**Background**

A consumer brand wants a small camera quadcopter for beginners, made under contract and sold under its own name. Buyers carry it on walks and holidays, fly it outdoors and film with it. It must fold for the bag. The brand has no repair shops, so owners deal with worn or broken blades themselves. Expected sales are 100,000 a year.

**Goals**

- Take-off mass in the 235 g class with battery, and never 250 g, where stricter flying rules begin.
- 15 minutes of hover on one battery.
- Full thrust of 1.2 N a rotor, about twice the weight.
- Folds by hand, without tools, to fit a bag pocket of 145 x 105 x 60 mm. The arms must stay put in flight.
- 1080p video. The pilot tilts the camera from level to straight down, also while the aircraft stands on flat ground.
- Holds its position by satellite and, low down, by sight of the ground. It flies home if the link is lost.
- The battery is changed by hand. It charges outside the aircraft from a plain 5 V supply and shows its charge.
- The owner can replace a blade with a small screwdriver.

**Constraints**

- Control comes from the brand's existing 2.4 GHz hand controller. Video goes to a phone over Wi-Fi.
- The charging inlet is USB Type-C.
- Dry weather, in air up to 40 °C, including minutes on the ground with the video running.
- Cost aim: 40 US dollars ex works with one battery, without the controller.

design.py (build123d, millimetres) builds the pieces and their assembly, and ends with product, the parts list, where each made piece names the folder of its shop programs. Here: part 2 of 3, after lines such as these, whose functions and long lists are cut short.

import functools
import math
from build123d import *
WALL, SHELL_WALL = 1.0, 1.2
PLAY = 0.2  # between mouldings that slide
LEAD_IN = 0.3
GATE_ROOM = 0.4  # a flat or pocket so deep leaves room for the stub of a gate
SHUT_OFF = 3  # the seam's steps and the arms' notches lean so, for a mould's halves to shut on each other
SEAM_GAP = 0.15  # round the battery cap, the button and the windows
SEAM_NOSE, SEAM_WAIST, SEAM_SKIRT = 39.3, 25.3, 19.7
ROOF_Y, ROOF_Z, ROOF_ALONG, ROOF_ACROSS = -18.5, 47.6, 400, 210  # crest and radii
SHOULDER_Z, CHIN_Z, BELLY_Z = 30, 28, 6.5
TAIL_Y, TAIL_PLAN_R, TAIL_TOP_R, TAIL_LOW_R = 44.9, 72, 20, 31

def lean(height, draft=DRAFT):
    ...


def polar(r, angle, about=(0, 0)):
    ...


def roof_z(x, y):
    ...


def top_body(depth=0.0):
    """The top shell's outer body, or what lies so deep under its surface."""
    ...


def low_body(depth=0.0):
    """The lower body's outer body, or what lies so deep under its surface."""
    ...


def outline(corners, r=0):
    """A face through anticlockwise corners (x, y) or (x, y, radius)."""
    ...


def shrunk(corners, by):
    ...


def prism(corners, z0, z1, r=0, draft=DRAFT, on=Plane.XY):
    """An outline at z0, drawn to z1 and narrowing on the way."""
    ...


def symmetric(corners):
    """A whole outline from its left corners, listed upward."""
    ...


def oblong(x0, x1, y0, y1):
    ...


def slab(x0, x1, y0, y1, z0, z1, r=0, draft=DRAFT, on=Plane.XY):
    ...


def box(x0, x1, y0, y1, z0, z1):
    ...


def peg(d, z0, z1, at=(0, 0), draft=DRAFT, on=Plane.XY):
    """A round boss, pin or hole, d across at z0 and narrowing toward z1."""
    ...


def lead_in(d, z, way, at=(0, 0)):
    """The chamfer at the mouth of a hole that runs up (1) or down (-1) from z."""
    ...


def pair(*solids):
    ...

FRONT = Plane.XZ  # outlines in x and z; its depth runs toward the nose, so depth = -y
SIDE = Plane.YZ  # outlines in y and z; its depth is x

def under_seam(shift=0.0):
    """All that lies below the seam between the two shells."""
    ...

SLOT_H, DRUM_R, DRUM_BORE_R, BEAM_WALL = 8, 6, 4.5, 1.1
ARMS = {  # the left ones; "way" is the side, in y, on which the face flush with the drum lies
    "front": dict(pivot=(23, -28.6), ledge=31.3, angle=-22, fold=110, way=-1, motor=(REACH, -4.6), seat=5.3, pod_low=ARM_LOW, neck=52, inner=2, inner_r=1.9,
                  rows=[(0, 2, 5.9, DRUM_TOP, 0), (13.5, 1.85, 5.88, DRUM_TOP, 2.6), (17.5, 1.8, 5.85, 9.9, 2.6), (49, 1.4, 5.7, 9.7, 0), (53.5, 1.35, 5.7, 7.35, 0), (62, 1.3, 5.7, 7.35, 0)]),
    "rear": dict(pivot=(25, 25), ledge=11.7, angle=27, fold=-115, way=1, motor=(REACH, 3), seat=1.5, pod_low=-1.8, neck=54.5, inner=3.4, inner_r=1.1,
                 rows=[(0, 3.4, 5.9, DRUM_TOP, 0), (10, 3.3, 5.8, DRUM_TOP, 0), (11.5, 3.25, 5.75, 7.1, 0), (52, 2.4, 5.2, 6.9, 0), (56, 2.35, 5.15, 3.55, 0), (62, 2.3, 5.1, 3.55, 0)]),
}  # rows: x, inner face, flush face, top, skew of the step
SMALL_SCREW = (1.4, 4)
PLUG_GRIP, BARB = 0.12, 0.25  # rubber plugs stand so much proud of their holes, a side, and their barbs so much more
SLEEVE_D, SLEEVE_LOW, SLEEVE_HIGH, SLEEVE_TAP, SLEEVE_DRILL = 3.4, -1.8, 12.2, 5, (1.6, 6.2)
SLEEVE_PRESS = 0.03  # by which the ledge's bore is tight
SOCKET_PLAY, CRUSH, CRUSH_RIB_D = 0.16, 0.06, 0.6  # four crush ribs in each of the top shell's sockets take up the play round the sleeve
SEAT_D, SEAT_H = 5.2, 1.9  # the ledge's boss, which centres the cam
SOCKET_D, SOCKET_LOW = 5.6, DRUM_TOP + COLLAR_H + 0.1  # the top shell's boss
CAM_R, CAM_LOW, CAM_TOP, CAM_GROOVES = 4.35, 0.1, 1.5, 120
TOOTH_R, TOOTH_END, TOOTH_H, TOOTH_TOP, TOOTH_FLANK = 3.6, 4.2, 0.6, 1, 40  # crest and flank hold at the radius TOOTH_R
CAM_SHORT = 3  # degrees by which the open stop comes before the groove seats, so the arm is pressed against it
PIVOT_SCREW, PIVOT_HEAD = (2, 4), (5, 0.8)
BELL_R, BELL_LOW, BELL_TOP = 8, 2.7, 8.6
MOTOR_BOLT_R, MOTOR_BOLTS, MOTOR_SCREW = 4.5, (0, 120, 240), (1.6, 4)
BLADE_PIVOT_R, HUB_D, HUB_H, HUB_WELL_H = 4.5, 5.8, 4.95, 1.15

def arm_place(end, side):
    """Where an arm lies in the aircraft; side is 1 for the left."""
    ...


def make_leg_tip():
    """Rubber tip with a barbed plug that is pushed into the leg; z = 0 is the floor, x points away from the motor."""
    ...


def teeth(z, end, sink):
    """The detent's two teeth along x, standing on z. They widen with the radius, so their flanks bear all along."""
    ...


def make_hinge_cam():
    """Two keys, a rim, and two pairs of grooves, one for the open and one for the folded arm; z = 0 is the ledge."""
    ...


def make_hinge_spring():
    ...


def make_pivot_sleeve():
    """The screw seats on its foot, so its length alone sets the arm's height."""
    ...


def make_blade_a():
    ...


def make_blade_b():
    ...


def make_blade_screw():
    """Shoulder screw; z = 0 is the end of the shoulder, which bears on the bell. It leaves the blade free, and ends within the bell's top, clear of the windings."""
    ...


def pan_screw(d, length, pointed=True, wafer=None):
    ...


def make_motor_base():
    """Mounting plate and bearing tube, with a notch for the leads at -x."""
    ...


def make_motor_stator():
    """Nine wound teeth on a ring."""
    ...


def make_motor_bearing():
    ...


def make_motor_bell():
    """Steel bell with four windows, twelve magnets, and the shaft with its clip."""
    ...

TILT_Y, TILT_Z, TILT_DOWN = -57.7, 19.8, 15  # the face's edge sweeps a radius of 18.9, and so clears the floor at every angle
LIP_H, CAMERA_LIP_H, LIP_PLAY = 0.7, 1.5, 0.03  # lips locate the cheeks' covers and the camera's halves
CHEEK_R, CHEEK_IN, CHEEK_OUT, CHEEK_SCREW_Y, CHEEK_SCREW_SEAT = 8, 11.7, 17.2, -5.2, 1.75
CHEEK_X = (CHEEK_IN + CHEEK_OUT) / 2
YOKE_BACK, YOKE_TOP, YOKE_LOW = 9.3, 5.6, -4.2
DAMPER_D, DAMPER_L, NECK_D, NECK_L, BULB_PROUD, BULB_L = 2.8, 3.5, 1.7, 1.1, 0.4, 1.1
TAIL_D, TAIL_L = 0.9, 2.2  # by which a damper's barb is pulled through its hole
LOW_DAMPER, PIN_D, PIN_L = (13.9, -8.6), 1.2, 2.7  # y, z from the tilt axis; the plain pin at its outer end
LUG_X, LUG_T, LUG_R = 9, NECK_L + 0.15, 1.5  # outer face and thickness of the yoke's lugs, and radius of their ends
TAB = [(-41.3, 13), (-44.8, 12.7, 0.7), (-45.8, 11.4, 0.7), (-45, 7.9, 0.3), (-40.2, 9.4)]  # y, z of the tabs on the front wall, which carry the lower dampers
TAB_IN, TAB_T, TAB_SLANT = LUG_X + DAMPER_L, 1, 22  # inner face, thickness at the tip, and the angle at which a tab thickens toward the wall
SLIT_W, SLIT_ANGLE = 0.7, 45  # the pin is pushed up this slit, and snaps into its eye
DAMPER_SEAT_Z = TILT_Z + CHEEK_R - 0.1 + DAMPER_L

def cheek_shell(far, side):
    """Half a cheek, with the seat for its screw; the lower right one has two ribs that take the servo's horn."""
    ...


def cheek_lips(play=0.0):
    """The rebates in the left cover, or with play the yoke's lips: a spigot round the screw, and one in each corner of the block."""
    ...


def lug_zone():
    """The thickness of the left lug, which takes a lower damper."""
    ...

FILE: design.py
def make_yoke():
    """The lower halves of both cheeks, on a bridge with two lugs; the dampers go through these."""
    y, z = LOW_DAMPER
    with BuildPart() as part:
        add([cheek_shell(YOKE_LOW, s) for s in (1, -1)] + pair(*cheek_lips(LIP_PLAY)))
        add([slab(-w, w, YOKE_BACK - 1.3, YOKE_BACK, 0, far) for w, far in ((CHEEK_IN + 0.6, YOKE_LOW + 0.7), (CHEEK_IN - PLAY, YOKE_TOP - 0.7))])
        lug = [(YOKE_BACK - 1, -0.01), (YOKE_BACK - 0.9, YOKE_LOW, 1.5), (y - 0.7, z - LUG_R, 1.3), (y + LUG_R - 0.05, z - LUG_R, 1.3), (y + LUG_R, z + 0.7, 1.3), (YOKE_BACK - 0.2, -0.01)]
        add(pair(prism(lug, 0, 20, draft=0, on=SIDE) & lug_zone()))
        eye = [peg(PIN_D, LUG_X - 2, LUG_X + 1, LOW_DAMPER, 0, SIDE), peg(PIN_D + 2 * LEAD_IN, LUG_X, LUG_X - 2 * LEAD_IN, LOW_DAMPER, 45, SIDE)]
        add(pair(*eye, peg(1.15, LIP_H + 0.5, -3.2, (CHEEK_X, CHEEK_SCREW_Y), 0.5)), mode=Mode.SUBTRACT)
    return part.part


def cheek_cover(side):
    """The upper half of a cheek, which hangs on a damper."""
    x, flat = side * CHEEK_X, CHEEK_R - 0.1
    with BuildPart() as part:
        add([cheek_shell(YOKE_TOP, side), box(x - 2, x + 2, -2.6, 1.8, flat - NECK_L, flat - 0.7)])
        add([peg(NECK_D, flat - 2, CHEEK_R, (x, 0), 0), peg(DAMPER_D + 0.4, flat, CHEEK_R + 1, (x, 0), 0), lead_in(NECK_D, flat, -1, (x, 0))], mode=Mode.SUBTRACT)
        add([peg(2.95, CHEEK_R + 1, CHEEK_SCREW_SEAT, (x, CHEEK_SCREW_Y), 0.5), peg(1.6, 3, -1, (x, CHEEK_SCREW_Y), 0)], mode=Mode.SUBTRACT)
        add([lip if side > 0 else lip.mirror(Plane.YZ) for lip in cheek_lips()], mode=Mode.SUBTRACT)
    return part.part


def make_cheek_cover_left():
    return cheek_cover(1)


def make_cheek_cover_right():
    return cheek_cover(-1)


def barbed_end(neck):
    """Radius and height of a damper's end below its shoulder: neck, pointed barb and tail."""
    bulb, barb, tip = neck / 2 + BULB_PROUD, -NECK_L - BULB_L, -NECK_L - BULB_L - TAIL_L
    return [(DAMPER_D / 2, 0), (neck / 2, 0), (neck / 2, -NECK_L), (bulb, -NECK_L), (bulb, -NECK_L - 0.2), (TAIL_D / 2, barb), (TAIL_D / 2, tip, 0.3), (0, tip)]


def damper_body(lower_end, upper_end):
    """Silicone post along z; z = 0 is its lower shoulder."""
    with BuildPart() as part:
        with BuildSketch(Plane.XZ):
            add(outline(lower_end[::-1] + [(r, DAMPER_L - z, *corner) for r, z, *corner in upper_end]))
        revolve(axis=Axis.Z)
    return part.part


def make_damper():
    """The mount hangs on two of these, so both ends are barbed."""
    return damper_body(barbed_end(NECK_D), barbed_end(NECK_D))


def make_lower_damper():
    """Barbed into the yoke. The pair lies shut in between the two tabs, so the outer end is a plain pin."""
    return damper_body(barbed_end(PIN_D), [(DAMPER_D / 2, 0), (PIN_D / 2, 0), (PIN_D / 2, -PIN_L, 0.5), (0, -PIN_L)])


# Battery pack: two pouch cells in a welded case, with the pack's board and its charger behind the cap
PACK_W, PACK_Y, PACK_Z, PACK_SPLIT, PACK_R = 16.3, (-29, 38.3), (13.3, 31.9), 22.3, 2.5
PACK_GUIDES = (-24, 3, 30)  # y
CELL, CELL_Y = (29, 61, 7.5), -27.5  # a tenth of their thickness is left free above them for swelling
CAP = [(9.3, 8.3, 0.4), (9.3, 12.7, 0.6), (17.8, 12.7, 4), (17.8, 32, 4), (11.6, 32, 0.8), (10.4, 38.2, 1.6)]  # x, z and radius of its left corners
CAP_WALL, CAP_LEAD = 1.1, 0.6  # the chamfer leads the cap into the shells' opening
DIRECTOR = (0.4, 0.3)  # width and height of the ridges that melt in the ultrasonic welds
BUTTON, BUTTON_Z, BUTTON_BACK, BUTTON_TRAVEL = (6.4, 6.8, 2.4), 28.3, 41.7, 0.2
BUTTON_FLANGE, BUTTON_FLOAT = (8.8, 4.4), 0.3  # the float keeps the switch open at any tolerance
GAUGE_X, GAUGE_Z, GAUGE_D = (-5.4, -1.8, 1.8, 5.4), 21.8, 1.4
PIPE_Y = (39.2, 42)  # the light pipe's bar
USB, USB_H, USB_Z, USB_MOUTH = (8.94, 3.26), 5.5, 17.3, (8.34, 2.56)  # USB Type-C receptacle
PACK_BOARD_Y, BOARD_T = 36.2, 1.0  # its front face
PACK_BOARD = [(14.6, 14.5, 1.5), (14.6, 30.7, 1.5), (8.6, 30.7, 0.6), (8.6, 36.7, 1)]
CHARGER_BOARD = [(5, 14.6), (13.1, 14.6), (13.1, 18.4), (14.5, 18.4), (14.5, 26.3), (7.3, 26.3), (7.3, 20.8), (5, 20.8)]  # the charger lies on a board of its own, soldered flat on the pack board beside the USB socket
CHARGER_BOARD_T, CHARGER_AT, CHARGER_PAD = 0.8, (9.5, 18.2), 1.2  # thickness, centre of the chip, and side of the pads underneath
CHARGER_PADS = [("VBUS", 6, 16.9), ("GND", 9.5, 18.2), ("GND", 6, 19.8), ("CELL+", 12.9, 21.8), ("MID", 13.3, 25.2), ("BALANCE", 10.2, 15.6), ("TS", 9.4, 24.4), ("STATUS", 8.4, 21.5)]
SWITCH, CONTACT_W, CONTACT_Z, CONTACT_L, CONTACT_PINS, CONTACT_PITCH = (4.2, 3.2, 2.5), 14, (32.8, 36.6), 6, 5, 2.5
BLADE_CONTACT, CONTACT_FLOAT, CONTACT_GAP = (0.5, 2), 0.4, 0.5  # the blades float so far each way between the socket's springs; gap between plug and socket
HOOD_Y, HOOD_TOP, SILL_TOP = PACK_BOARD_Y - CONTACT_L - 0.1, 37.8, 32.6  # the lid's hood over socket and board
PACK_PLAY = 0.3  # by which the pack is pushed past home, for the latch to drop in
PACK_PINS = [(14.35, 17), (14.35, 27.5), (7.3, 34.7)]  # x, z
TAB_X, TAB_DROP, THERMISTOR_PADS = 8, 1.3, (9.5, 27.8)  # a cell's tabs leave its middle plane, taped, and are bent down onto their pads
CELL_Z = [PACK_Z[0] + WALL + CELL[2] * (k + 0.5) for k in (0, 1)]
CELL_TABS = [[(s * way * TAB_X, z - TAB_DROP) for s in (1, -1)] for way, z in zip((1, -1), CELL_Z)]  # x, z of the pads for plus and minus; the upper cell lies on its back
LATCH_W, LATCH_Z, LATCH_BARB, LATCH_LIFT = 5.8, (8.35, 10.35), (16.5, 21.5), 4.2  # about 8 N free it
LATCH_STOP = (18, 11.65)  # y and z of the rib that ends its lift
GRIP_W, GRIP_LOW, GRIP_RIBS = 3.5, 5.3, (17.9, 20.5, 23.1)  # the finger presses these ribs in, and drags the pack out by them
RAIL_X, RAIL_END = (14.9, 16.1), 35
FOOT_FLARE = 0.6  # rails and bosses spread so far where they meet the floor
PAD, PAD_SQUEEZE, ROOF_PADS, NOSE_PAD_Z = (16, 4, 2), 0.7, (-17.6, 18.7), 28  # foam presses the pack into its V of rails with 8 N, and against the latch with 4 N
SKIRT_Y = PACK_Y[0] + lean(NOSE_PAD_Z - PACK_SPLIT) + PAD_SQUEEZE - PAD[2]

# Windows, feet and fittings of the body
NOSE_R, NOSE_CENTRE, STRIP_T = 80, 2.2, 1.5
STRIP_GATE_Y = NOSE_CENTRE - NOSE_R + STRIP_T - 0.3  # on its upper edge
STRIP = [(16.3, SEAM_NOSE, 0.6), (18.8, 36.3, 0.6), (20.3, 36.3, 0.6), (20.2, 41.3, 1.2), (10, 42, 30)]
WINDOW_AT, WINDOW_ANGLE, WINDOW_W, WINDOW_LOW, WINDOW_DEPTH = (26.2, 38.1), 56, (4.2, 3.5), 17.2, 4.4
LAMP_AT, LAMP_SIZE, LAMP_BOARD, LAMP_BOARD_T, LAMP_TOP, LAMP_PAD = (0, -74), (11, 3.4), (10, 4), 0.8, 37.5, 1.3
FOOT_AT, FOOT_TOP, FOOT_SIZE, FOOT_SOLE, FOOT_PEGS, FOOT_PEG_D = (12.2, 30.5), 5.4, (5.2, 11.4), (3.6, 6), 2.8, 2
NUB_AT, NUB_LOW, NUB_SOLE = (11.8, -36.2), 3.4, (3.2, 3)
NOSE_SCREWS, NOSE_BOSS_Z = [(19.5, -64), (24.4, -43)], 37
TAIL_SCREW, TAIL_SCREW_Z = (1.7, 18), 9.9  # from the belly, through the deck's rear posts and ears into the top shell
FLANK_LINE = [(-38.9, 9.5), (-36.1, 18), (-34.6, 26)]  # y, z of the fine groove behind the fuselage's front corner
FLANK_LINE_X = 16.2  # it runs out here, in the bilge
BILGE_SLOT = (16.4, 21, -23, -7, BELLY_Z - 1, 10)  # the outlet that breaks through the left flank
INTAKES = [(-8.6, -6), (-3.4, -0.8), (1.8, 4.4)]  # x at their feet; in the front wall, behind the camera
SEAM_RIBS = [(25.4, -48, SEAM_NOSE), (18.4, -2, SEAM_WAIST)]
BODY_SCREW = (1.7, 5)
STOP_BLOCKS = {"front": 2, "rear": 4.2}  # thickness of what backs each open stop
BOSS_RIBS = {"front": [(-70, 12, 3), (-118, 13, 4)], "rear": [(74, 7.4, 6), (102, 7.6, 6)]}  # heading, length and rise of the lower edge
DECK_Z, DECK_W, DECK_Y, DECK_FOOT_Z = 32.2, 16.6, (-39.5, 33), 22  # underside, inner half width
DECK_SCREWS = [(11, -35.5), (20.2, 31.9)]
MAIN_BOARD, MAIN_BOARD_Z, MAIN_SCREWS = (15.5, -19.5, 29.5), 36.6, [(12.5, -16.5), (12.5, 26.5)]
MOTOR_PAD_X, MOTOR_PAD_Y, MOTOR_PAD_PITCH = 13.8, {"front": -6.6, "rear": 12}, 2.4
LAMP_PADS, LAMP_LEAD_X, LAMP_LEAD_PITCH = {"nose": (13.8, 2.4), "left": (12.5, 21), "right": (-12.5, 21)}, -2.6, 1.5
AERIAL_PAD, PLUG_LEGS_Y = (-13.8, 2.4), 27.2
HEADERS = {"satellite": (6, -4.6, -16), "video": (4, 5.2, -16), "servo": (3, 0, -10.3)}  # JST SH: ways, x, y
HEADER_W, HEADER_H, HEADER_MATED, HEADER_OFFSET = 2.9, 4.25, 6.3, 0.45
GPS_Y, GPS_W, GPS_Z, TAPE_T = -30.5, 18, 34.6, 1
VIDEO_BOARD, VIDEO_Z, VIDEO_SCREWS = (12, -32, 13), 10.9, [(9.4, -29.6), (-9.4, 10)]
FLOW_Y, FLOW_LENS_D = 5, 4.4
VIDEO_CAN, VIDEO_CAN_H = (7, -22.5, -4.5), 1.5
# The video module's 1.5 W leave by 21 cm2 of fins that stand out of the belly: a rise of 35 K on the ground, 20 K in flight, to be measured with the grille, which slows the air
SPREADER, SPREADER_T, FINS, FIN = (10, -26, -1), 1, 8, (0.8, 3.8)
GRILLE_Z, GRILLE_SLOT = (3.2, 4.2), 1.6  # under and upper face of the bars that keep fingers off the fins; folded, the aircraft still rests on its nubs
# The drivers' 2 W go through gap pads into a saddle of 2 x 20 cm2, in the air that passes from the intakes down the flanks: a rise of 25 K
DRIVER_X, DRIVER_BODY, GAP_PAD_T = 7.4, (7, 5, 1), 1.5
SINK_W, SINK_Y, SINK_Z, SINK_T, SINK_R = 17.85, (-13, 12.5), (13, 33.9), 0.5, 1  # inner faces
SINK_TONGUE, SINK_PEGS, SINK_PEG_D = (13, 15), (-9, 11), 2
VENTS = [(17.1, y) for y in (-1, 9.5)] + [(-17.1, y) for y in (-22, -11.5, -1, 9.5)]  # outlets under the flanks


def window_plane(side=1):
    """On a rear window, at the seam; its z points out of the body."""
    out = Vector(side * math.cos(math.radians(WINDOW_ANGLE)), math.sin(math.radians(WINDOW_ANGLE)), 0)
    return Plane((side * WINDOW_AT[0], WINDOW_AT[1], SEAM_WAIST), x_dir=Vector(0, 0, 1).cross(out), z_dir=out)


def window_outline(grow=0.0, top=0.0):
    low = WINDOW_LOW - SEAM_WAIST - grow
    return [(-WINDOW_W[1] / 2 - grow, low, 0.7), (WINDOW_W[1] / 2 + grow, low, 0.7), (WINDOW_W[0] / 2 + grow, top, 0), (-WINDOW_W[0] / 2 - grow, top, 0)]


def lamp_outline(grow=0.0):
    w, h = LAMP_SIZE[0] / 2 + grow, LAMP_SIZE[1] / 2 + grow
    return [(x, y, h - 0.1) for x, y in oblong(-w, w, LAMP_AT[1] - h, LAMP_AT[1] + h)]


def arm_slot(end):
    """The notch in which a left arm swings; its two edges are the arm's stops."""
    arm = ARMS[end]
    at = lambda angle, x, y: polar(y * arm["way"], angle + 90, polar(x, angle, arm["pivot"]))
    opened, folded = arm["angle"], arm["angle"] + arm["fold"]
    corners = [at(opened, 0, DRUM_R - 0.06), at(opened, 25, DRUM_R - 0.1), at((opened + folded) / 2, 40, 0), at(folded, 14, 0.1 - arm["inner"]), at(folded, 0, -arm["inner"])]
    return [prism(corners[::-arm["way"]], arm["ledge"], ROOF_Z, draft=-SHUT_OFF), peg(2 * DRUM_R + 0.5, arm["ledge"], ROOF_Z, arm["pivot"], -0.5)]


def stop_block(end):
    """Backs the edge of the notch that a left arm opens against; the rear one leaves room for the lamp."""
    arm, thick = ARMS[end], STOP_BLOCKS[end]
    block = slab(-1.2, 14, arm["way"] * (DRUM_R - 1.5), arm["way"] * (DRUM_R + thick), -7, SLOT_H - 0.1, draft=0.5).moved(arm_place(end, 1))
    floor = WINDOW_LOW - SEAM_WAIST - 1.9
    return block - prism([(-3.15, floor), (9, floor), (9, 0), (-3.25, 0)], -16, 3, draft=0, on=window_plane())


def sleeve_socket(at, z0, z1):
    ribs = [peg(CRUSH_RIB_D, z0, z1, polar((SLEEVE_D + CRUSH_RIB_D) / 2 - CRUSH, 45 + 90 * k, at), 0) for k in range(4)]
    return peg(SLEEVE_D + SOCKET_PLAY, z0, z1, at, 0.5) - ribs


def boss_ribs(end):
    """Tie a left pivot's boss to the top shell, against the pull of an arm that is forced open."""
    arm, ribs = ARMS[end], []
    for heading, length, rise in BOSS_RIBS[end]:
        side = prism([(0, 0), (DRUM_R / 2, 0), (length, rise, 2.5), (20, rise + 0.1), (20, 20), (0, 20)], -1, 1, draft=0, on=FRONT)
        rib = (side & slab(1.5, 21, -0.45, 0.45, -0.1, 21, draft=-0.6)).moved(Pos(*arm["pivot"], arm["ledge"] + SOCKET_LOW + PLAY) * Rot(Z=heading))
        ribs.append(rib & top_body(WALL / 2))
    return ribs


def cap_opening(gap=SEAM_GAP):
    corners = shrunk(symmetric(CAP), -gap)
    return prism([(x, 0 if z < 9 else z, r) for x, z, r in corners], -35.6, -50, draft=0, on=FRONT)


def strip_opening(gap=0.05):
    return prism(shrunk(symmetric(STRIP), -gap), 73.6, 80, draft=0, on=FRONT)


def make_top_shell():
    with BuildPart() as part:
        add(top_body())
        add([top_body(SHELL_WALL), under_seam()], mode=Mode.SUBTRACT)
        add([cap_opening(), strip_opening()], mode=Mode.SUBTRACT)
        add(slab(-1.2, 1.2, STRIP_GATE_Y - GATE_ROOM, STRIP_GATE_Y + 1, SEAM_NOSE, STRIP[-1][1] + GATE_ROOM, 0.3), mode=Mode.SUBTRACT)  # over the nose strip's gate
        # sockets for the four pivots, and bosses for the six screws
        bosses, holes = boss_ribs("front") + boss_ribs("rear"), []
        for arm in ARMS.values():
            foot, roof = arm["ledge"] + SOCKET_LOW, roof_z(*arm["pivot"]) if arm["ledge"] > 20 else SHOULDER_Z + 0.2
            bosses.append(peg(SOCKET_D, foot, roof - 0.75, arm["pivot"], -0.5))
            holes += [sleeve_socket(arm["pivot"], foot, roof - 1.8), lead_in(SLEEVE_D, foot, 1, arm["pivot"])]
        for at, foot, floor in [(at, NOSE_BOSS_Z, roof_z(*at) - 1.4) for at in NOSE_SCREWS] + [(DECK_SCREWS[1], DECK_FOOT_Z + WALL, TAIL_SCREW_Z + TAIL_SCREW[1] + 0.6)]:
            bosses.append(peg(3.7, foot, foot + 11, at, -0.5) & top_body(WALL / 2))
            holes.append(peg(1.4, foot - 1, floor, at, 0.5))
        # ribs that reach down inside the lower body's rim and keep the seam flush
        for x, y, seam in SEAM_RIBS:
            rib = slab(x, 34, y - 0.45, y + 0.45, seam - 1.5, ROOF_Z, draft=-0.5)
            bosses += [(rib & top_body(WALL / 2)) - under_seam(), rib & low_body(SHELL_WALL + 0.1) & box(0, 40, y - 2, y + 2, 0, seam + 0.5)]
        add(pair(*bosses))
        add(pair(*holes), mode=Mode.SUBTRACT)
    return part.part


def window_notch():
    return prism(window_outline(0.05, 1), -3.5, 2, draft=0, on=window_plane())


def front_openings():
    """The cooling air's intakes, and the notch that lets the camera's leads through the front wall."""
    return [slab(x0, x1, -47, -41.4, TILT_Z - 2.5, 33, 0.6, -SHUT_OFF) for x0, x1 in (*INTAKES, (7, 14.7))]


def flank_line():
    edges = [(y + 0.2, z) for y, z in FLANK_LINE] + [(y - 0.2, z) for y, z in FLANK_LINE[::-1]]
    return prism(edges, FLANK_LINE_X, 22, draft=0, on=SIDE) - low_body(0.15)


def rail():
    """The left one of two that make a V for the pack's rounded corners; its rear end slopes down."""
    (x0, x1), r = RAIL_X, PACK_R + 0.02
    x, z = polar(r, -45, (PACK_W - lean(PACK_SPLIT - PACK_Z[0] - PACK_R) - PACK_R, PACK_Z[0] + PACK_R))
    top = z + x1 - 0.3 - x
    flare = BELLY_Z + SHELL_WALL + FOOT_FLARE
    section = [(x0 - 0.06 + BELLY_Z - flare, BELLY_Z), (x1 + 0.06, BELLY_Z), (x1, top), (x1 - 0.3, top), (x0, z + x0 - x), (x0 - 0.06, flare)]
    length = [(PACK_Y[0] + 1, 0), (RAIL_END + 0.2, 0), (RAIL_END, top - 2), (RAIL_END - 4, top + 0.1), (PACK_Y[0] + 1.2, top + 0.1)]
    return prism(section, 50, -50, draft=0, on=FRONT) & prism(length, 0, 20, draft=0, on=SIDE)


def damper_tab():
    """The left one: a slanted wedge on the front wall, with an eye and a slit for the lower damper's pin."""
    y, z = TILT_Y + LOW_DAMPER[0], TILT_Z + LOW_DAMPER[1]
    tip, root = min(p[0] for p in TAB), max(p[0] for p in TAB)
    plan = [(TAB_IN, tip), (TAB_IN + TAB_T, tip), (TAB_IN + TAB_T + lean(root - tip, TAB_SLANT), root), (TAB_IN, root)]
    slit = box(TAB_IN - 1, 20, y - 8, y, z - SLIT_W / 2, z + SLIT_W / 2).rotate(Axis((0, y, z), (1, 0, 0)), SLIT_ANGLE)
    return (prism(TAB, TAB_IN - 1, 20, draft=0, on=SIDE) & prism(plan, 0, CHIN_Z, draft=0)) - [slit, peg(PIN_D, TAB_IN - 1, 20, (y, z), 0, SIDE)]

def fin_grille():
    """A basket that stands out of the belly with a bar under every fin, and what is cut from it: the fins' room, and slots that run out at both ends."""
    (w, y0, y1), gap = SPREADER, 0.8
    edge, pitch = gap + WALL, (2 * w - FIN[0]) / (FINS - 1)
    basket = slab(-w - edge, w + edge, y0 - edge, y1 + edge, BELLY_Z + 0.5, GRILLE_Z[0], 2)
    room = slab(-w - gap, w + gap, y0 - gap, y1 + gap, BELLY_Z + 2, GRILLE_Z[1], 1, SHUT_OFF)
    middles = [pitch * (k - (FINS - 2) / 2) for k in range(FINS - 1)]
    return basket, [room, *(slab(x - GRILLE_SLOT / 2, x + GRILLE_SLOT / 2, y0 - 3, y1 + 3, GRILLE_Z[0] - 0.5, BELLY_Z - 0.3) for x in middles)]


def make_lower_body():
    with BuildPart() as part:
        add(low_body() & under_seam())
        add(low_body(SHELL_WALL), mode=Mode.SUBTRACT)
        # inside: ledges, posts, battery rails and seats
        front, rear = ARMS["front"], ARMS["rear"]
        ledge = peg(2 * DRUM_R - 0.6, front["ledge"], PACK_Z[0], front["pivot"], -0.5) & slab(18.9, 40, -50, 0, front["ledge"], 0, draft=-0.5)
        inside = [ledge, peg(2 * DRUM_R - 0.6, rear["ledge"], BELLY_Z, rear["pivot"], -1), rail(), peg(5.7, TAIL_SCREW_Z + 1.5, BELLY_Z, DECK_SCREWS[1], -1)]
        inside += [peg(4, DECK_FOOT_Z, BELLY_Z, at, -0.5) for at in DECK_SCREWS] + [peg(5.8, NOSE_BOSS_Z, CHIN_Z, at, -1) for at in NOSE_SCREWS]
        inside += [slab(8.5, 9.5, -74.6, -73.2, SEAM_NOSE, 34, draft=-0.5)]
        flare = lambda d, at: peg(d, BELLY_Z + SHELL_WALL + FOOT_FLARE, BELLY_Z, at, -45)
        inside = pair(*inside, flare(4.2, DECK_SCREWS[0])) + [s for at in VIDEO_SCREWS for s in (peg(3.4, VIDEO_Z, BELLY_Z, at, -0.5), flare(3.4, at))]
        add(low_body(WALL / 2) & Compound(inside))
        # blocks behind the arms' open stops, and the ribs that end the pack's travel
        x, y = DECK_SCREWS[0]
        buffer = prism([(x - 0.2, y + 1.2), (x + 1.1, y + 0.6), (13.9, PACK_Y[0] - PACK_PLAY), (12.5, PACK_Y[0] - PACK_PLAY)], PACK_SPLIT - 1.3, BELLY_Z, draft=-0.5)
        add(pair(*(s & low_body(WALL / 2) for s in (stop_block("front"), stop_block("rear"), buffer))))
        seat = (CHEEK_X, TILT_Y)
        foot = prism(oblong(FOOT_AT[0] - FOOT_SIZE[0] / 2, FOOT_AT[0] + FOOT_SIZE[0] / 2, FOOT_AT[1] - FOOT_SIZE[1] / 2, FOOT_AT[1] + FOOT_SIZE[1] / 2), FOOT_TOP, 9, 2, -4) - low_body(WALL / 2)
        nub = prism(oblong(NUB_AT[0] - NUB_SOLE[0] / 2, NUB_AT[0] + NUB_SOLE[0] / 2, NUB_AT[1] - NUB_SOLE[1] / 2, NUB_AT[1] + NUB_SOLE[1] / 2), NUB_LOW, BELLY_Z + 0.6, 0.6, -8)
        add(pair(foot, nub, damper_tab(), peg(6, DAMPER_SEAT_Z + NECK_L, CHIN_Z, seat, -1) & low_body(WALL / 2)))
        grille, grille_gaps = fin_grille()
        add(grille)
        add([*pair(*arm_slot("front"), *arm_slot("rear"))], mode=Mode.SUBTRACT)
        for arm in ARMS.values():
            detent = Pos(*arm["pivot"], arm["ledge"]) * Rot(Z=arm["angle"] + 90 - arm["way"] * (CAM_GROOVES / 2 - CAM_SHORT))
            add(pair(*(s.moved(detent) for s in (peg(SEAT_D, -0.1, SEAT_H, draft=0), *teeth(0, TOOTH_END, 0.1)))))
        holes = [peg(4, DAMPER_SEAT_Z, CHIN_Z - 1, seat, -1), peg(NECK_D, CHIN_Z, 35, seat, 0), lead_in(NECK_D, DAMPER_SEAT_Z, 1, seat), window_notch(), flank_line()]
        holes += [hole for at in NOSE_SCREWS for hole in (peg(3.8, CHIN_Z - 1, NOSE_BOSS_Z - 1.2, at), peg(1.95, CHIN_Z, SEAM_NOSE, at, 0))]
        for arm in ARMS.values():
            z, at = arm["ledge"], arm["pivot"]
            holes += [peg(PIVOT_HEAD[0] + 0.3, z + SLEEVE_LOW, max(z - 18, 0), at, -0.5), peg(SLEEVE_D - SLEEVE_PRESS, z - 3, z + SEAT_H + 1, at, 0), lead_in(SLEEVE_D, z + SEAT_H, -1, at)]
        holes += [peg(1.4, DECK_FOOT_Z + 1, DECK_FOOT_Z - 5, DECK_SCREWS[0], 0.5), peg(3.6, TAIL_SCREW_Z, 0, DECK_SCREWS[1], -1), peg(1.85, TAIL_SCREW_Z - 1, DECK_FOOT_Z + 1, DECK_SCREWS[1], -0.5)]
        holes += [peg(FOOT_PEG_D, FOOT_TOP - 1, 10, (FOOT_AT[0], FOOT_AT[1] + s * FOOT_PEGS), 0) for s in (1, -1)]
        holes = pair(*holes) + [peg(1.15, VIDEO_Z + 1, VIDEO_Z - 3.7, at, 0.5) for at in VIDEO_SCREWS]
        holes += [slab(x - 0.7, x + 0.7, y - 4.5, y + 4.5, BELLY_Z - 1, BELLY_Z + 4, 0.6, 0) for x, y in VENTS]
        holes += [peg(FLOW_LENS_D + 0.4, BELLY_Z - 1, BELLY_Z + 2, (0, FLOW_Y), 0), slab(*BILGE_SLOT, 0.6, 0.5), *grille_gaps]
        # the latch's barbs drop into a window, from which a slot for its grip runs out at the tail
        holes += [slab(-LATCH_W - 0.2, LATCH_W + 0.2, LATCH_BARB[0] - 1, LATCH_BARB[1], BELLY_Z - 1, BELLY_Z + 2, 0.3, 0), box(-GRIP_W - 0.3, GRIP_W + 0.3, LATCH_BARB[0], TAIL_Y, BELLY_Z - 1, BELLY_Z + 2)]
        holes += [*front_openings(), prism(lamp_outline(0.05), 30, SEAM_NOSE - 2, draft=0), cap_opening(), strip_opening()]
        add(holes, mode=Mode.SUBTRACT)
    return part.part


def nose_band(depth, z0, z1, half):
    """What lies behind the nose's arc by more than depth."""
    return peg(2 * (NOSE_R - depth), z0, z1, (0, NOSE_CENTRE), 0) & box(-half, half, -90, -60, z0, z1)


def make_nose_strip():
    """Dark strip; its tongue is caught behind the lower body's rim."""
    with BuildPart() as part:
        add(top_body() & prism(symmetric(STRIP), 73.7, 80, draft=0, on=FRONT))
        add(nose_band(STRIP_T, 30, 50, 25), mode=Mode.SUBTRACT)
        add([nose_band(STRIP_T - 0.05, SEAM_NOSE - 1, SEAM_NOSE + 1.4, 12) - nose_band(STRIP_T + 0.95, 30, 50, 25)])
    return part.part


@functools.cache
def left_window():
    """Smoked rear window, with a flange inside the wall and a pocket for the lamp; z points outward."""
    plane = window_plane()
    pane = low_body() & prism(window_outline(0, -0.05), -WINDOW_DEPTH, 2, draft=0, on=plane)
    flange = low_body(SHELL_WALL + 0.05) & prism(window_outline(0.9, -0.05), -WINDOW_DEPTH, 2, draft=0, on=plane)
    with BuildPart() as part:
        add([plane.to_local_coords(s.solid()) for s in (pane, flange)])
        add(slab(-1.6, 1.6, -7.5, -1.3, -6, 1.3 - WINDOW_DEPTH, 0.4, 0), mode=Mode.SUBTRACT)
    return part.part


def make_rear_window_left():
    return left_window()


def make_rear_window_right():
    return left_window().mirror(Plane.YZ)


def make_lamp_lens():
    """Clear lens under the nose, with a flange inside and two pads for the lamp board."""
    with BuildPart() as part:
        add([low_body(-0.25) & prism(lamp_outline(), 30, LAMP_TOP, draft=0), low_body(SHELL_WALL + 0.05) & slab(-7.2, 7.2, LAMP_AT[1] - 1.6, LAMP_AT[1] + 1.6, 30, LAMP_TOP, 0.5, 0)])
        add([slab(s * 3.6, s * 5, LAMP_AT[1] - 1.2, LAMP_AT[1] + 1.2, LAMP_TOP - 0.2, LAMP_TOP + LAMP_PAD, draft=0) for s in (1, -1)])
    return part.part


def make_rear_foot():
    """z = 0 is the floor."""
    with BuildPart() as part:
        for z, (w, length) in ((0, FOOT_SOLE), (FOOT_TOP, FOOT_SIZE)):
            with BuildSketch(Plane.XY.offset(z)):
                RectangleRounded(w, length, w / 2 - 0.5)
        loft(ruled=True)
        fillet(part.edges().group_by(Axis.Z)[0], 1)
        # two pegs, whose barbs open inside the belly
        neck, floor = FOOT_PEG_D + 2 * PLUG_GRIP, BELLY_Z + SHELL_WALL + 0.1
        for at in ((0, FOOT_PEGS), (0, -FOOT_PEGS)):
            add([peg(neck, FOOT_TOP, floor, at, 0), peg(neck + 2 * BARB, floor, floor + 1.2, at, 22)])
        add(slab(-1.1, 1.1, -1.1, 1.1, FOOT_TOP + 0.5, 2, 0.5), mode=Mode.SUBTRACT)
    return part.part


def tunnel(grow, y0, y1):
    w = DECK_W + 1.05 * grow
    return prism(symmetric([(w + lean(DECK_Z + grow - DECK_FOOT_Z, 0.6), DECK_FOOT_Z, 0), (w, DECK_Z + grow, 1.5 + grow)]), -y0, -y1, draft=0, on=FRONT)


def pad_pockets(wall=0.0):
    w, half, top = PAD[0] / 2 + 0.3 + wall, PAD[1] / 2 + 0.3 + wall, PACK_Z[1] - PAD_SQUEEZE + PAD[2] + wall
    return [slab(-w, w, y - half, y + half, DECK_Z + (0.5 if wall else -0.5), top, 0.4 + wall) for y in ROOF_PADS]


def make_pack_pad():
    """Drawn at its free thickness; z = 0 is the adhesive face."""
    return slab(-PAD[0] / 2, PAD[0] / 2, -PAD[1] / 2, PAD[1] / 2, 0, PAD[2], 0.5, 0)


def make_deck():
    """Roof and sides of the battery tunnel."""
    top, (y0, y1), waist = DECK_Z + WALL, DECK_Y, -21
    (front_x, front_y), (rear_x, rear_y) = DECK_SCREWS
    with BuildPart() as part:
        add([tunnel(WALL, waist, y1), slab(-MAIN_BOARD[0] + 0.5, MAIN_BOARD[0] - 0.5, y0, waist + 1, DECK_Z, top, 1, 0)])
        add(tunnel(0, waist - 1, y1 + 1), mode=Mode.SUBTRACT)
        ear = prism([(DECK_W + 0.6, rear_y - 3.5), (rear_x + 2, rear_y - 2, 1), (rear_x + 2, rear_y + 1.9, 1.5), (DECK_W + 0.6, rear_y + 1.9)], DECK_FOOT_Z, DECK_FOOT_Z + WALL, draft=0)
        add(pair(ear, peg(5.8, DECK_FOOT_Z, top, (front_x, front_y), -1), *(peg(3.8, DECK_Z + 0.5, MAIN_BOARD_Z, at, 0.5) for at in MAIN_SCREWS)))
        add(slab(-GPS_W / 2 + 1, GPS_W / 2 - 1, GPS_Y - GPS_W / 2 + 1, GPS_Y + GPS_W / 2 - 1, DECK_Z + 0.5, GPS_Z - TAPE_T, 1))
        holes = [peg(3.8, DECK_FOOT_Z + WALL, top + 2, (front_x, front_y), -1), *(peg(1.95, DECK_FOOT_Z - 1, DECK_FOOT_Z + 2, at, 0) for at in DECK_SCREWS), *(peg(1.4, MAIN_BOARD_Z + 1, DECK_Z - 0.5, at, 0.5) for at in MAIN_SCREWS)]
        add([*pair(*holes), slab(-9.5, 9.5, PLUG_LEGS_Y - 3.5, y1 + 3, DECK_Z - 1, top + 1, 1.5, 0), slab(-GPS_W / 2 + 2, GPS_W / 2 - 2, GPS_Y - GPS_W / 2 + 2, GPS_Y + GPS_W / 2 - 2, DECK_Z - 1, GPS_Z - TAPE_T - WALL, 1)], mode=Mode.SUBTRACT)
        # pockets for the two pads over the pack, and a skirt for the one ahead of it
        add(pad_pockets(WALL))
        add(pad_pockets(), mode=Mode.SUBTRACT)
        low = NOSE_PAD_Z - PAD[1] / 2 - 0.5
        add([slab(-9.2, 9.2, SKIRT_Y - WALL, SKIRT_Y - 0.02, low, top - 0.3, draft=-0.5), *pair(slab(8.2, 9.1, front_y + 1.5, SKIRT_Y - 0.3, low + 0.2, top - 0.3, draft=-0.5))])
        # ribs that hold the heat sink off the deck, and its two pegs
        add(pair(slab(DRIVER_X - 0.5, DRIVER_X + 0.5, SINK_Y[0] + 1, SINK_TONGUE[1] - 0.5, top - 0.3, SINK_Z[1], draft=0.5)))
        add([s for y in SINK_PEGS for s in (peg(SINK_PEG_D, top - 0.3, SINK_Z[1] + SINK_T, (0, y), 0), peg(SINK_PEG_D, SINK_Z[1] + SINK_T, SINK_Z[1] + SINK_T + 0.6, (0, y), 25))])
    return part.part


def pack_half(far, depth=0.0, past=0.0):
    """The half of the pack's case between its split and the height far, open at the tail."""
    way = math.copysign(1, far - PACK_SPLIT)
    w, near, far = PACK_W - depth, PACK_SPLIT - way * past, far - way * depth
    section = [(-w, near, 0), (w, near, 0), (w - lean(far - near), far, PACK_R - depth), (lean(far - near) - w, far, PACK_R - depth)]
    end = PACK_Y[1] + (20 if depth else 0)
    length = [(PACK_Y[0] + depth, near), (end, near), (end - lean(far - near + way, 0.6), far + way), (PACK_Y[0] + 2.5 + depth / 2, far + way), (PACK_Y[0] + depth + lean(far - near), far - way * (1.2 - depth * 0.6))]
    return prism(section, 40, -70, draft=0, on=FRONT) & prism(length, -20, 20, draft=0, on=SIDE)


def pack_guide(y):
    """A rib of the tray beside the cells, which goes on inside the lid and locates it for welding."""
    x, wall = CELL[0] / 2 + 0.1, PACK_W - WALL - 0.05
    rib = slab(x, PACK_W, y - 1.5, y + 1.5, PACK_SPLIT, PACK_Z[0], draft=-0.5) & pack_half(PACK_Z[0], WALL / 2)
    return [rib, slab(x, wall, y - 1.5, y + 1.5, PACK_SPLIT, PACK_SPLIT + WALL, draft=2)]


def hood(depth=0.0):
    """Closes the pack round its socket and round the board's tab, which bears on its shoulders."""
    low, top = PACK_Z[1] - (1.5 if depth else 0.5), HOOD_TOP - depth
    narrow, wide = CONTACT_W / 2 + PLAY + WALL - depth, PACK_BOARD[-1][0] + PLAY + WALL - depth
    shoulders = prism(symmetric([(wide + lean(top - low, 10), low), (wide, top)]), 0, -50, draft=0, on=FRONT)
    behind_mouth = box(-20, 20, HOOD_Y, 50, 0, 50).rotate(Axis((0, HOOD_Y, SILL_TOP), (1, 0, 0)), -SHUT_OFF)
    return [slab(-narrow, narrow, HOOD_Y, PACK_BOARD_Y + 0.5, low, top, draft=0.5) & behind_mouth, shoulders & slab(-20, 20, PACK_BOARD_Y - 0.05 - WALL + depth, PACK_Y[1] - 0.1 + 20 * depth, low, top + 1, draft=0.5)]


def director(start, end, way):
    """An energy director from one point to another, standing out along way."""
    (w, h), run = DIRECTOR, Vector(end) - Vector(start)
    plane = Plane(start, x_dir=Vector(way).cross(run).normalized(), z_dir=run)
    return Solid.extrude(plane * outline(symmetric([(w / 2, -0.1), (w / 2, 0), (0.03, h)])), run)


def pack_case(far):
    with BuildPart() as part:
        add(pack_half(far))
        add(pack_half(far, WALL, 0.5), mode=Mode.SUBTRACT)
        way = math.copysign(1, far - PACK_SPLIT)
        if way > 0:
            add(hood())
            mouth = slab(-CONTACT_W / 2 - PLAY + 0.02, CONTACT_W / 2 + PLAY - 0.02, HOOD_Y - 1, HOOD_Y + 1, SILL_TOP, HOOD_TOP - WALL, draft=0.5)
            add([mouth, *hood(WALL)], mode=Mode.SUBTRACT)
            add(slab(-CONTACT_W / 2 - WALL, CONTACT_W / 2 + WALL, HOOD_Y - 0.9, HOOD_Y + 0.03, PACK_Z[1] - 0.5, SILL_TOP, draft=0.5))
        else:
            add(pair(*(s for y in PACK_GUIDES for s in pack_guide(y))))
            x, y, z = PACK_W - WALL / 2, PACK_Y[0] + WALL / 2, PACK_SPLIT
            add([*pair(director((x, y + 0.3, z), (x, PACK_Y[1] - WALL, z), (0, 0, 1))), director((0.3 - x, y, z), (x - 0.3, y, z), (0, 0, 1))])
            # the latch's stop, and the lip that closes the cap from ahead
            add(slab(-GRIP_W, GRIP_W, LATCH_STOP[0] - 0.5, LATCH_STOP[0] + 0.5, PACK_Z[0] + 0.3, LATCH_STOP[1]))
            add(slab(-8.8, 8.8, PACK_Y[1] - 1.15, PACK_Y[1] - 0.1, PACK_Z[0] + 0.3, LATCH_Z[1] + PLAY, draft=0.5))
        # ribs on which the pack's board rests
        add(pair(slab(13.4, PACK_W, PACK_BOARD_Y - 1, PACK_BOARD_Y - 0.05, PACK_SPLIT + way * 3, far, draft=-0.5) & pack_half(far, WALL / 2)))
    return part.part


def make_battery_tray():
    return pack_case(PACK_Z[0])


def make_battery_lid():
    return pack_case(PACK_Z[1])


def tail_y(x, z):
    return TAIL_Y - x * x / (2 * TAIL_PLAN_R) - (z - SEAM_WAIST) ** 2 / (2 * (TAIL_TOP_R if z > SEAM_WAIST else TAIL_LOW_R))


def tail(depth=0.0):
    """The tail's doubly curved face, as a body of revolution."""
    centre = TAIL_Y - TAIL_PLAN_R
    arc = lambda r, angle: Edge.make_three_point_arc(*((0, TAIL_Y - r + (r - depth) * math.cos(math.radians(a)), SEAM_WAIST + (r - depth) * math.sin(math.radians(a))) for a in (0, angle / 2, angle)))
    top, low = arc(TAIL_TOP_R, 48), arc(TAIL_LOW_R, -38)
    corners = [top @ 1, (0, 20, (top @ 1).Z), (0, 20, (low @ 1).Z), low @ 1]
    profile = Face(Wire([low, top, *(Edge.make_line(a, b) for a, b in zip(corners, corners[1:]))]))
    return Solid.revolve(profile, 50, Axis((0, centre, 0), (0, 0, 1))).rotate(Axis((0, centre, 0), (0, 0, 1)), -25)


def button_outline(grow=0.0):
    w, h, r = BUTTON
    return [(x, z, r + grow) for x, z in oblong(-w / 2 - grow, w / 2 + grow, BUTTON_Z - h / 2 - grow, BUTTON_Z + h / 2 + grow)]


def usb_outline(w, h):
    return [(x, z, h / 2 - 0.05) for x, z in oblong(-w / 2, w / 2, USB_Z - h / 2, USB_Z + h / 2)]


def cap_room(depth=CAP_WALL):
    corners = [(8.3, 10.6, 0.4), (8.3, 14.3, 0.4), (15.3, 14.3, 1.5), (15.3, 30.3, 1.5), (10.2, 30.3, 0.4), (9.4, 37.1, 0.8)]
    return tail(depth) & prism(shrunk(symmetric(corners), depth - CAP_WALL), 1 - PACK_Y[1], -47, draft=0.6, on=FRONT)


def make_battery_cap():
    front, rim = PACK_Y[1], PACK_Y[1] + CAP_LEAD
    with BuildPart() as part:
        add([tail() & prism(symmetric(CAP), -rim, -47, draft=0.6, on=FRONT), prism(symmetric(CAP), -rim, -front, draft=45, on=FRONT)])
        add(cap_room(), mode=Mode.SUBTRACT)
        # six pins locate the cap in the case and hold the pack's board down
        add(pair(*(peg(2, -PACK_BOARD_Y - BOARD_T - 0.03, -tail_y(x, z) + 0.7, (x, z), -1, FRONT) for x, z in PACK_PINS)))
        side, low, high, hood_z = PACK_W - 0.55, PACK_Z[0] + 0.55, PACK_Z[1] - 0.8, HOOD_TOP - 0.45
        seams = [((side, low + 2), (side, high - 2)), ((9, low), (side - 2, low)), ((10.6, high), (side - 2, high))]
        add(pair(*(director((a, front, b), (c, front, d), (0, -1, 0)) for (a, b), (c, d) in seams)) + [director((-8, front, hood_z), (8, front, hood_z), (0, -1, 0))])
        # the latch: a tongue with two barbs and a ribbed grip, on a root with two gussets
        (z0, z1), (y0, y1) = LATCH_Z, LATCH_BARB
        add(slab(-LATCH_W, LATCH_W, z0, z1, -rim - 0.1, -y0, draft=0.5, on=FRONT))
        add(pair(prism([(y0, z0 + 0.4), (y0 + 2.6, BELLY_Z + 0.3), (y1, BELLY_Z + 0.3), (y1, z0 + 0.4)], GRIP_W - 0.2, LATCH_W - 0.25, draft=0, on=SIDE)))
        add([slab(-GRIP_W, GRIP_W, y - 0.7, y + 0.7, z0 + 0.5, GRIP_LOW, 0.3, 2) for y in GRIP_RIBS])
        add(pair(tail(CAP_WALL / 2) & slab(3.5, 4.5, z1 - 0.3, PACK_Z[0] + 0.5, -front, -47, draft=-0.5, on=FRONT)))
        # the USB socket lies in a recess with sloping sides
        floor = PACK_BOARD_Y + BOARD_T + USB_H
        add(tail(CAP_WALL / 2) & prism(usb_outline(USB[0] + 3, USB[1] + 3), 0.9 - floor, -47, draft=-1, on=FRONT))
        holes = [prism(usb_outline(USB[0] + PLAY, USB[1] + PLAY), -40, -47, draft=0, on=FRONT), prism(usb_outline(USB[0] + 0.9, USB[1] + 0.9), -floor, -45, draft=-15, on=FRONT)]
        holes += [prism(button_outline(SEAM_GAP), -40, -47, draft=0, on=FRONT), *(peg(GAUGE_D, -40, -47, (x, GAUGE_Z), 0, FRONT) for x in GAUGE_X)]
        add(holes, mode=Mode.SUBTRACT)
    return part.part


def make_power_button():
    """With the power sign sunk in its face, a flange inside the cap and a stem that rests on the switch."""
    switch_top = PACK_BOARD_Y + BOARD_T + SWITCH[2]
    with BuildPart() as part:
        add([tail(0.1) & prism(button_outline(), -BUTTON_BACK, -47, draft=0, on=FRONT), peg(2.2, -BUTTON_BACK, -switch_top, (0, BUTTON_Z), 1, FRONT)])
        w, h = BUTTON_FLANGE
        add(tail(CAP_WALL + BUTTON_FLOAT) & slab(-w / 2, w / 2, BUTTON_Z - h / 2, BUTTON_Z + h / 2, -BUTTON_BACK, -47, 0.6, 0, FRONT))
        with BuildSketch(FRONT.offset(-43.5), mode=Mode.PRIVATE) as sign:
            with Locations((0, BUTTON_Z)):
                Circle(2.1)
                Circle(1.5, mode=Mode.SUBTRACT)
            with Locations((0, BUTTON_Z - 1.6)):
                Rectangle(1.8, 2, mode=Mode.SUBTRACT)
                Rectangle(0.6, 2.2)
        add([Solid.extrude(f, (0, 3, 0)) - tail(0.35) for f in sign.sketch.faces()], mode=Mode.SUBTRACT)
    return part.part


def make_light_pipe():
    """Four pins on a bar, glued into the cap."""
    with BuildPart() as part:
        add(slab(GAUGE_X[0] - 1.2, GAUGE_X[-1] + 1.2, GAUGE_Z - 1.1, GAUGE_Z + 1.1, -PIPE_Y[1], -PIPE_Y[0], 0.5, on=FRONT))
        add([peg(GAUGE_D - PLAY, -PIPE_Y[1], 0.15 - tail_y(x, GAUGE_Z), (x, GAUGE_Z), 0, FRONT) for x in GAUGE_X])
    return part.part


def make_cell():
    with BuildPart() as part:
        with BuildSketch(Plane.XZ):
            RectangleRounded(CELL[0], CELL[2], 2)
        extrude(amount=-CELL[1])
    return part.part


def board(corners, holes=(), hole_d=2, thickness=BOARD_T):
    with BuildPart() as part:
        with BuildSketch():
            add(outline(corners))
            for at in holes:
                with Locations(at):
                    Circle(hole_d / 2, mode=Mode.SUBTRACT)
        extrude(amount=thickness)
    return part.part


MAIN_OUTLINE = [(x, y, 2) for x, y in oblong(-MAIN_BOARD[0], *MAIN_BOARD)]
MAIN_HOLES = [(s * x, y) for x, y in MAIN_SCREWS for s in (1, -1)]
LAMP_OUTLINE = [(x, y, 0.6) for x, y in oblong(-LAMP_BOARD[0] / 2, LAMP_BOARD[0] / 2, -LAMP_BOARD[1] / 2, LAMP_BOARD[1] / 2)]


def make_main_board():
    return board(MAIN_OUTLINE, MAIN_HOLES)


def make_pack_board():
    """Its y is the aircraft's z; its top faces the cap."""
    return board(symmetric(PACK_BOARD))


def make_charger_board():
    """In the pack board's x and y."""
    return board([(x, y, 0.5) for x, y in CHARGER_BOARD], thickness=CHARGER_BOARD_T)


def make_lamp_board():
    return board(LAMP_OUTLINE, thickness=LAMP_BOARD_T)


def make_usb_socket():
    y = PACK_BOARD_Y + BOARD_T
    with BuildPart() as part:
        add(prism(usb_outline(*USB), -y, -y - USB_H, draft=0, on=FRONT))
        add(prism(usb_outline(*USB_MOUTH), -y - 0.8, -y - 6, draft=0, on=FRONT), mode=Mode.SUBTRACT)
        add(box(-3.3, 3.3, y + 0.5, y + 4.4, USB_Z - 0.35, USB_Z + 0.35))
    return part.part


def make_switch_body():
    y = PACK_BOARD_Y + BOARD_T
    return box(-SWITCH[0] / 2, SWITCH[0] / 2, y, y + 1.4, BUTTON_Z - SWITCH[1] / 2, BUTTON_Z + SWITCH[1] / 2) - peg(1.9, -y - 0.55, -y - 2, (0, BUTTON_Z), 0, FRONT)


def make_switch_plunger():
    y = PACK_BOARD_Y + BOARD_T
    return peg(1.8, -y - 0.55 - BUTTON_TRAVEL, -y - SWITCH[2], (0, BUTTON_Z), 0, FRONT)


CONTACT_AT = [(CONTACT_PITCH * (k - CONTACT_PINS // 2), sum(CONTACT_Z) / 2) for k in range(CONTACT_PINS)]  # x, z
SOCKET_FACE, CONTACT_DEPTH = PACK_BOARD_Y - CONTACT_L, 5


def contact_outline(x, z, grow):
    w, h = (size / 2 + grow for size in BLADE_CONTACT)
    return oblong(x - w, x + w, z - h, z + h)


def make_battery_socket():
    """Five slots with funnels."""
    with BuildPart() as part:
        add(box(-CONTACT_W / 2, CONTACT_W / 2, SOCKET_FACE, PACK_BOARD_Y, *CONTACT_Z))
        add([prism(contact_outline(*at, CONTACT_FLOAT), -SOCKET_FACE, -SOCKET_FACE - CONTACT_DEPTH, draft=0, on=FRONT) for at in CONTACT_AT], mode=Mode.SUBTRACT)
        add([prism(contact_outline(*at, CONTACT_FLOAT + LEAD_IN), -SOCKET_FACE, -SOCKET_FACE - 2 * LEAD_IN, draft=45, on=FRONT) for at in CONTACT_AT], mode=Mode.SUBTRACT)
    return part.part


def make_socket_contact():
    """A fork of spring strip, drawn into the blade that it grips; y = 0 is the socket's face."""
    wall, grip, strip = BLADE_CONTACT[0] / 2 + CONTACT_FLOAT, BLADE_CONTACT[0] / 2 - 0.04, 0.15
    leaf = [(wall - strip, CONTACT_DEPTH - strip), (grip, 1.4), (wall - strip, 0.5), (wall, 0.55), (grip + strip, 1.4), (wall, CONTACT_DEPTH)]
    return prism(symmetric(leaf), -BLADE_CONTACT[1] / 2, BLADE_CONTACT[1] / 2, draft=0)


def make_battery_plug():
    y = SOCKET_FACE - CONTACT_GAP
    return box(-CONTACT_W / 2, CONTACT_W / 2, y - 4.5, y, *CONTACT_Z) + [prism(contact_outline(*at, 0), 0.5 - y, -SOCKET_FACE - 4, draft=0, on=FRONT) for at in CONTACT_AT]


def connector(ways):
    """JST SH upright header with its keyed plug in it."""
    w, half = ways / 2 + 1, HEADER_W / 2
    with BuildPart() as part:
        add([box(-w, w, -half, half, 0, HEADER_H), box(0.5 - w, w - 0.5, 0.4 - half, half - 0.4, HEADER_H, HEADER_MATED), box(-w - 0.5, w + 0.5, 0.1 - half, half - 0.1, HEADER_MATED - 0.9, HEADER_MATED)])
    return part.part


def make_satellite_connector():
    return connector(HEADERS["satellite"][0])


def make_video_connector():
    return connector(HEADERS["video"][0])


def make_servo_connector():
    return connector(HEADERS["servo"][0])


def make_strain_relief():
    """A bead of silicone round the three leads of a motor, where they leave the board."""
    with BuildPart() as part:
        with BuildSketch():
            SlotCenterToCenter(2 * MOTOR_PAD_PITCH, 2.6, rotation=90)
        extrude(amount=1.2)
        fillet(part.edges().group_by(Axis.Z)[-1], 0.6)
        with GridLocations(0, MOTOR_PAD_PITCH, 1, 3):
            Hole(0.4)
    return part.part


def make_satellite_module():
    """Receiver and compass under a shield can, on a small board."""
    w = GPS_W / 2
    return slab(-w + 1, w - 1, -w + 1, w - 1, 0, 2, 0.5, 0) + slab(-w, w, -w, w, 2, 2.8, 1, 0)


def make_patch_aerial():
    return slab(-7.5, 7.5, -7.5, 7.5, 2.8, 6.8, 1.2, 0) + peg(1.5, 6.8, 7.3, (1.2, 0), 0)


def make_foam_tape():
    """Double-sided, faced with copper foil that shields the receiver."""
    w = GPS_W / 2 - 1
    return board([(x, y, 1) for x, y in oblong(-w, w, -w, w)], thickness=TAPE_T)


def make_video_module():
    """Bought board with the video processor and Wi-Fi radio under a can, and the sockets for its leads."""
    w, y0, y1 = VIDEO_BOARD
    with BuildPart() as part:
        add(board([(x, y, 1.5) for x, y in oblong(-w, w, y0, y1)], VIDEO_SCREWS, 1.7, 0.8))
        add([box(-VIDEO_CAN[0], *VIDEO_CAN, -VIDEO_CAN_H, 0), box(-5.5, 4.5, y0 + 0.5, y0 + 3.5, 0.8, 2), box(-4, 4, FLOW_Y - 4, FLOW_Y + 4, -0.3, 0)])
    return part.part


def make_flow_camera():
    return box(-3, 3, FLOW_Y - 3, FLOW_Y + 3, -2.8, -0.3) + peg(FLOW_LENS_D, -2.8, BELLY_Z + 0.2 - VIDEO_Z, (0, FLOW_Y), 0)


def spreader_section():
    """x and z of the extrusion; z = 0 is the face that is bonded to the video module's can."""
    (w, *_), (thick, high) = SPREADER, FIN
    starts = [-w + k * (2 * w - thick) / (FINS - 1) for k in range(FINS)]
    comb = [corner for x in starts for corner in ((x, -SPREADER_T), (x, -SPREADER_T - high), (x + thick, -SPREADER_T - high), (x + thick, -SPREADER_T))]
    return comb[1:-1] + [(w, 0), (-w, 0)]


def make_heat_spreader():
    with BuildPart() as part:
        with BuildSketch(FRONT.offset(-SPREADER[2])):
            add(outline(spreader_section()))
        extrude(amount=SPREADER[2] - SPREADER[1])
    return part.part


def make_driver_heat_sink():
    """A saddle of sheet over the deck, whose flanks hang beside the pack.."""
    (low, top), (w, end) = SINK_Z, SINK_TONGUE
    section = lambda t: outline(symmetric([(SINK_W + t, low, 0), (SINK_W + t, top + t, SINK_R + t)]))
    with BuildPart() as part:
        with BuildSketch(FRONT.offset(-SINK_Y[1])):
            add(section(SINK_T))
            add(section(0), mode=Mode.SUBTRACT)
        extrude(amount=SINK_Y[1] - SINK_Y[0])
        add(box(-w, w, SINK_Y[1], end, top, top + SINK_T))
        with Locations(*((0, y, top + SINK_T) for y in SINK_PEGS)):
            Hole((SINK_PEG_D + PLAY) / 2, SINK_T)
    return part.part


def make_gap_pad():
    """Drawn at its free thickness; the driver squeezes it by a fifth."""
    return box(-DRIVER_BODY[0] / 2, DRIVER_BODY[0] / 2, -DRIVER_BODY[1] / 2, DRIVER_BODY[1] / 2, 0, GAP_PAD_T)


# The four corners: end, side, the bell's angle from x, and how far its two blades are swung
CORNERS = {"front left": ("front", 1, 42, (26, 21)), "front right": ("front", -1, 121, (21, 23)), "rear left": ("rear", 1, 101, (22, 34)), "rear right": ("rear", -1, 66, (20, 20))}
CLOCKWISE = ["front left", "rear right"]
ANTICLOCKWISE = ["front right", "rear left"]
BLADE_STOW = {"front": 0, "rear": 10}  # folded blades lie along the arm, the rear ones turned out from the body

LEAD_D, WIRE_D, CAMERA_CABLE_D, TAB_D = 0.7, 0.5, 0.9, 1.3  # 28 AWG, 32 AWG, micro-coaxial bundle, cell tabs
BOARD_TOP = MAIN_BOARD_Z + BOARD_T
UP, DOWN, AHEAD, ASTERN, LEFT, RIGHT = (0, 0, 1), (0, 0, -1), (0, -1, 0), (0, 1, 0), (1, 0, 0), (-1, 0, 0)
MOTOR_WAYS = {  # inside the body, on the left: place, heading, and the step from one lead to the next
    "front": [((26.8, -27.7, 41.8), (-0.2, 1, 0.1), (-0.1, 0, 0.75)), ((23.4, -24.6, 42.4), (-1, 0.5, 0), (0, 0, 0.75)), ((17, -18, 42.4), (-0.4, 1, 0), (-0.7, 0.3, 0.3)),
              ((MOTOR_PAD_X + 0.4, MOTOR_PAD_Y["front"] - 3.5, 41.6), (-0.1, 1, -0.1), (-0.3, MOTOR_PAD_PITCH, 0.6))],
    "rear": [((28.8, 23.6, 23.4), (-0.3, -1, 0.2), (0, 0, 0.75)), ((23, 19, 25.4), (-1, -0.5, 0.3), (0, -0.5, 0.55)), ((18.2, 16.6, 31), (-0.2, -0.1, 1), (0, -0.8, 0)), ((16.9, 16, 37.6), (-0.1, 0, 1), (0, -1.8, 0)),
             ((15.3, 14, 40.2), (-1, -1.3, 0), (0, -2.1, 0))],
}
UPSIDE_DOWN = Rot(X=180)


def on_arm(corner, x=0.0, y=0.0, z=0.0):
    """A place on an arm, given as for the left one."""
    end, side = CORNERS[corner][:2]
    return arm_place(end, side) * Pos(x, y * side, z)


def on_motor(corner, z=0.0):
    arm = ARMS[CORNERS[corner][0]]
    return on_arm(corner, *arm["motor"], arm["seat"] + z)


def on_bell(corner, z=0.0):
    return Pos(on_motor(corner, z).position) * Rot(Z=CORNERS[corner][2])


def on_blade(corner, k):
    return on_bell(corner, BELL_TOP) * Rot(Z=180 * k) * Pos(BLADE_PIVOT_R, 0) * Rot(Z=CORNERS[corner][3][k])


def on_header(name):
    _, x, y = HEADERS[name]
    return Pos(x, y + HEADER_OFFSET, BOARD_TOP)


def on_window(side):
    return window_plane(side).location


def rear_lamp(side):
    return on_window(side) * Pos(0, -4.6, -WINDOW_DEPTH - LAMP_BOARD_T) * Rot(Z=-90)


MOUNT = Pos(0, TILT_Y, TILT_Z)
CAMERA = MOUNT * Rot(X=TILT_DOWN)
NOSE_LAMP = Pos(0, LAMP_AT[1] + 1, LAMP_TOP + LAMP_PAD + LAMP_BOARD_T) * UPSIDE_DOWN
IN_PACK = Pos(0, PACK_BOARD_Y, 0) * Rot(X=-90) * Rot(Z=180)
SIDES = (1, -1)

if __name__ == "__main__":
    motor_base, motor_stator, motor_bearing, motor_bell = make_motor_base(), make_motor_stator(), make_motor_bearing(), make_motor_bell()
    blade_a, blade_b, blade_screw, leg_tip, rear_foot, damper = make_blade_a(), make_blade_b(), make_blade_screw(), make_leg_tip(), make_rear_foot(), make_damper()
    cam, spring, sleeve, cell, lamp_board = make_hinge_cam(), make_hinge_spring(), make_pivot_sleeve(), make_cell(), make_lamp_board()
    pack_pad, gap_pad, contact, tail_screw = make_pack_pad(), make_gap_pad(), make_socket_contact(), pan_screw(*TAIL_SCREW)
    pivot_screw, body_screw, small_screw, motor_screw = pan_screw(*PIVOT_SCREW, False, PIVOT_HEAD), pan_screw(*BODY_SCREW), pan_screw(*SMALL_SCREW), pan_screw(*MOTOR_SCREW, False)
    lower_damper, relief, video, gps = make_lower_damper(), make_strain_relief(), Pos(0, 0, VIDEO_Z), Pos(0, GPS_Y, GPS_Z)

    assembly = Compound(children=[
        Location() * make_lower_body(),  # Lower body-1
        Location() * make_top_shell(),  # Top shell-1
        Location() * make_nose_strip(),  # Nose strip-1
        Location() * make_lamp_lens(),  # Lamp lens-1
        on_window(1) * make_rear_window_left(),  # Rear window left-1
        on_window(-1) * make_rear_window_right(),  # Rear window right-1
        NOSE_LAMP * lamp_board,  # Lamp board-1
        *[rear_lamp(s) * lamp_board for s in SIDES],  # Lamp board
        *[Pos(s * FOOT_AT[0], FOOT_AT[1]) * rear_foot for s in SIDES],  # Rear foot
        *[Pos(s * x, y, NOSE_BOSS_Z - 1.2) * UPSIDE_DOWN * body_screw for x, y in NOSE_SCREWS for s in SIDES],  # Body screw
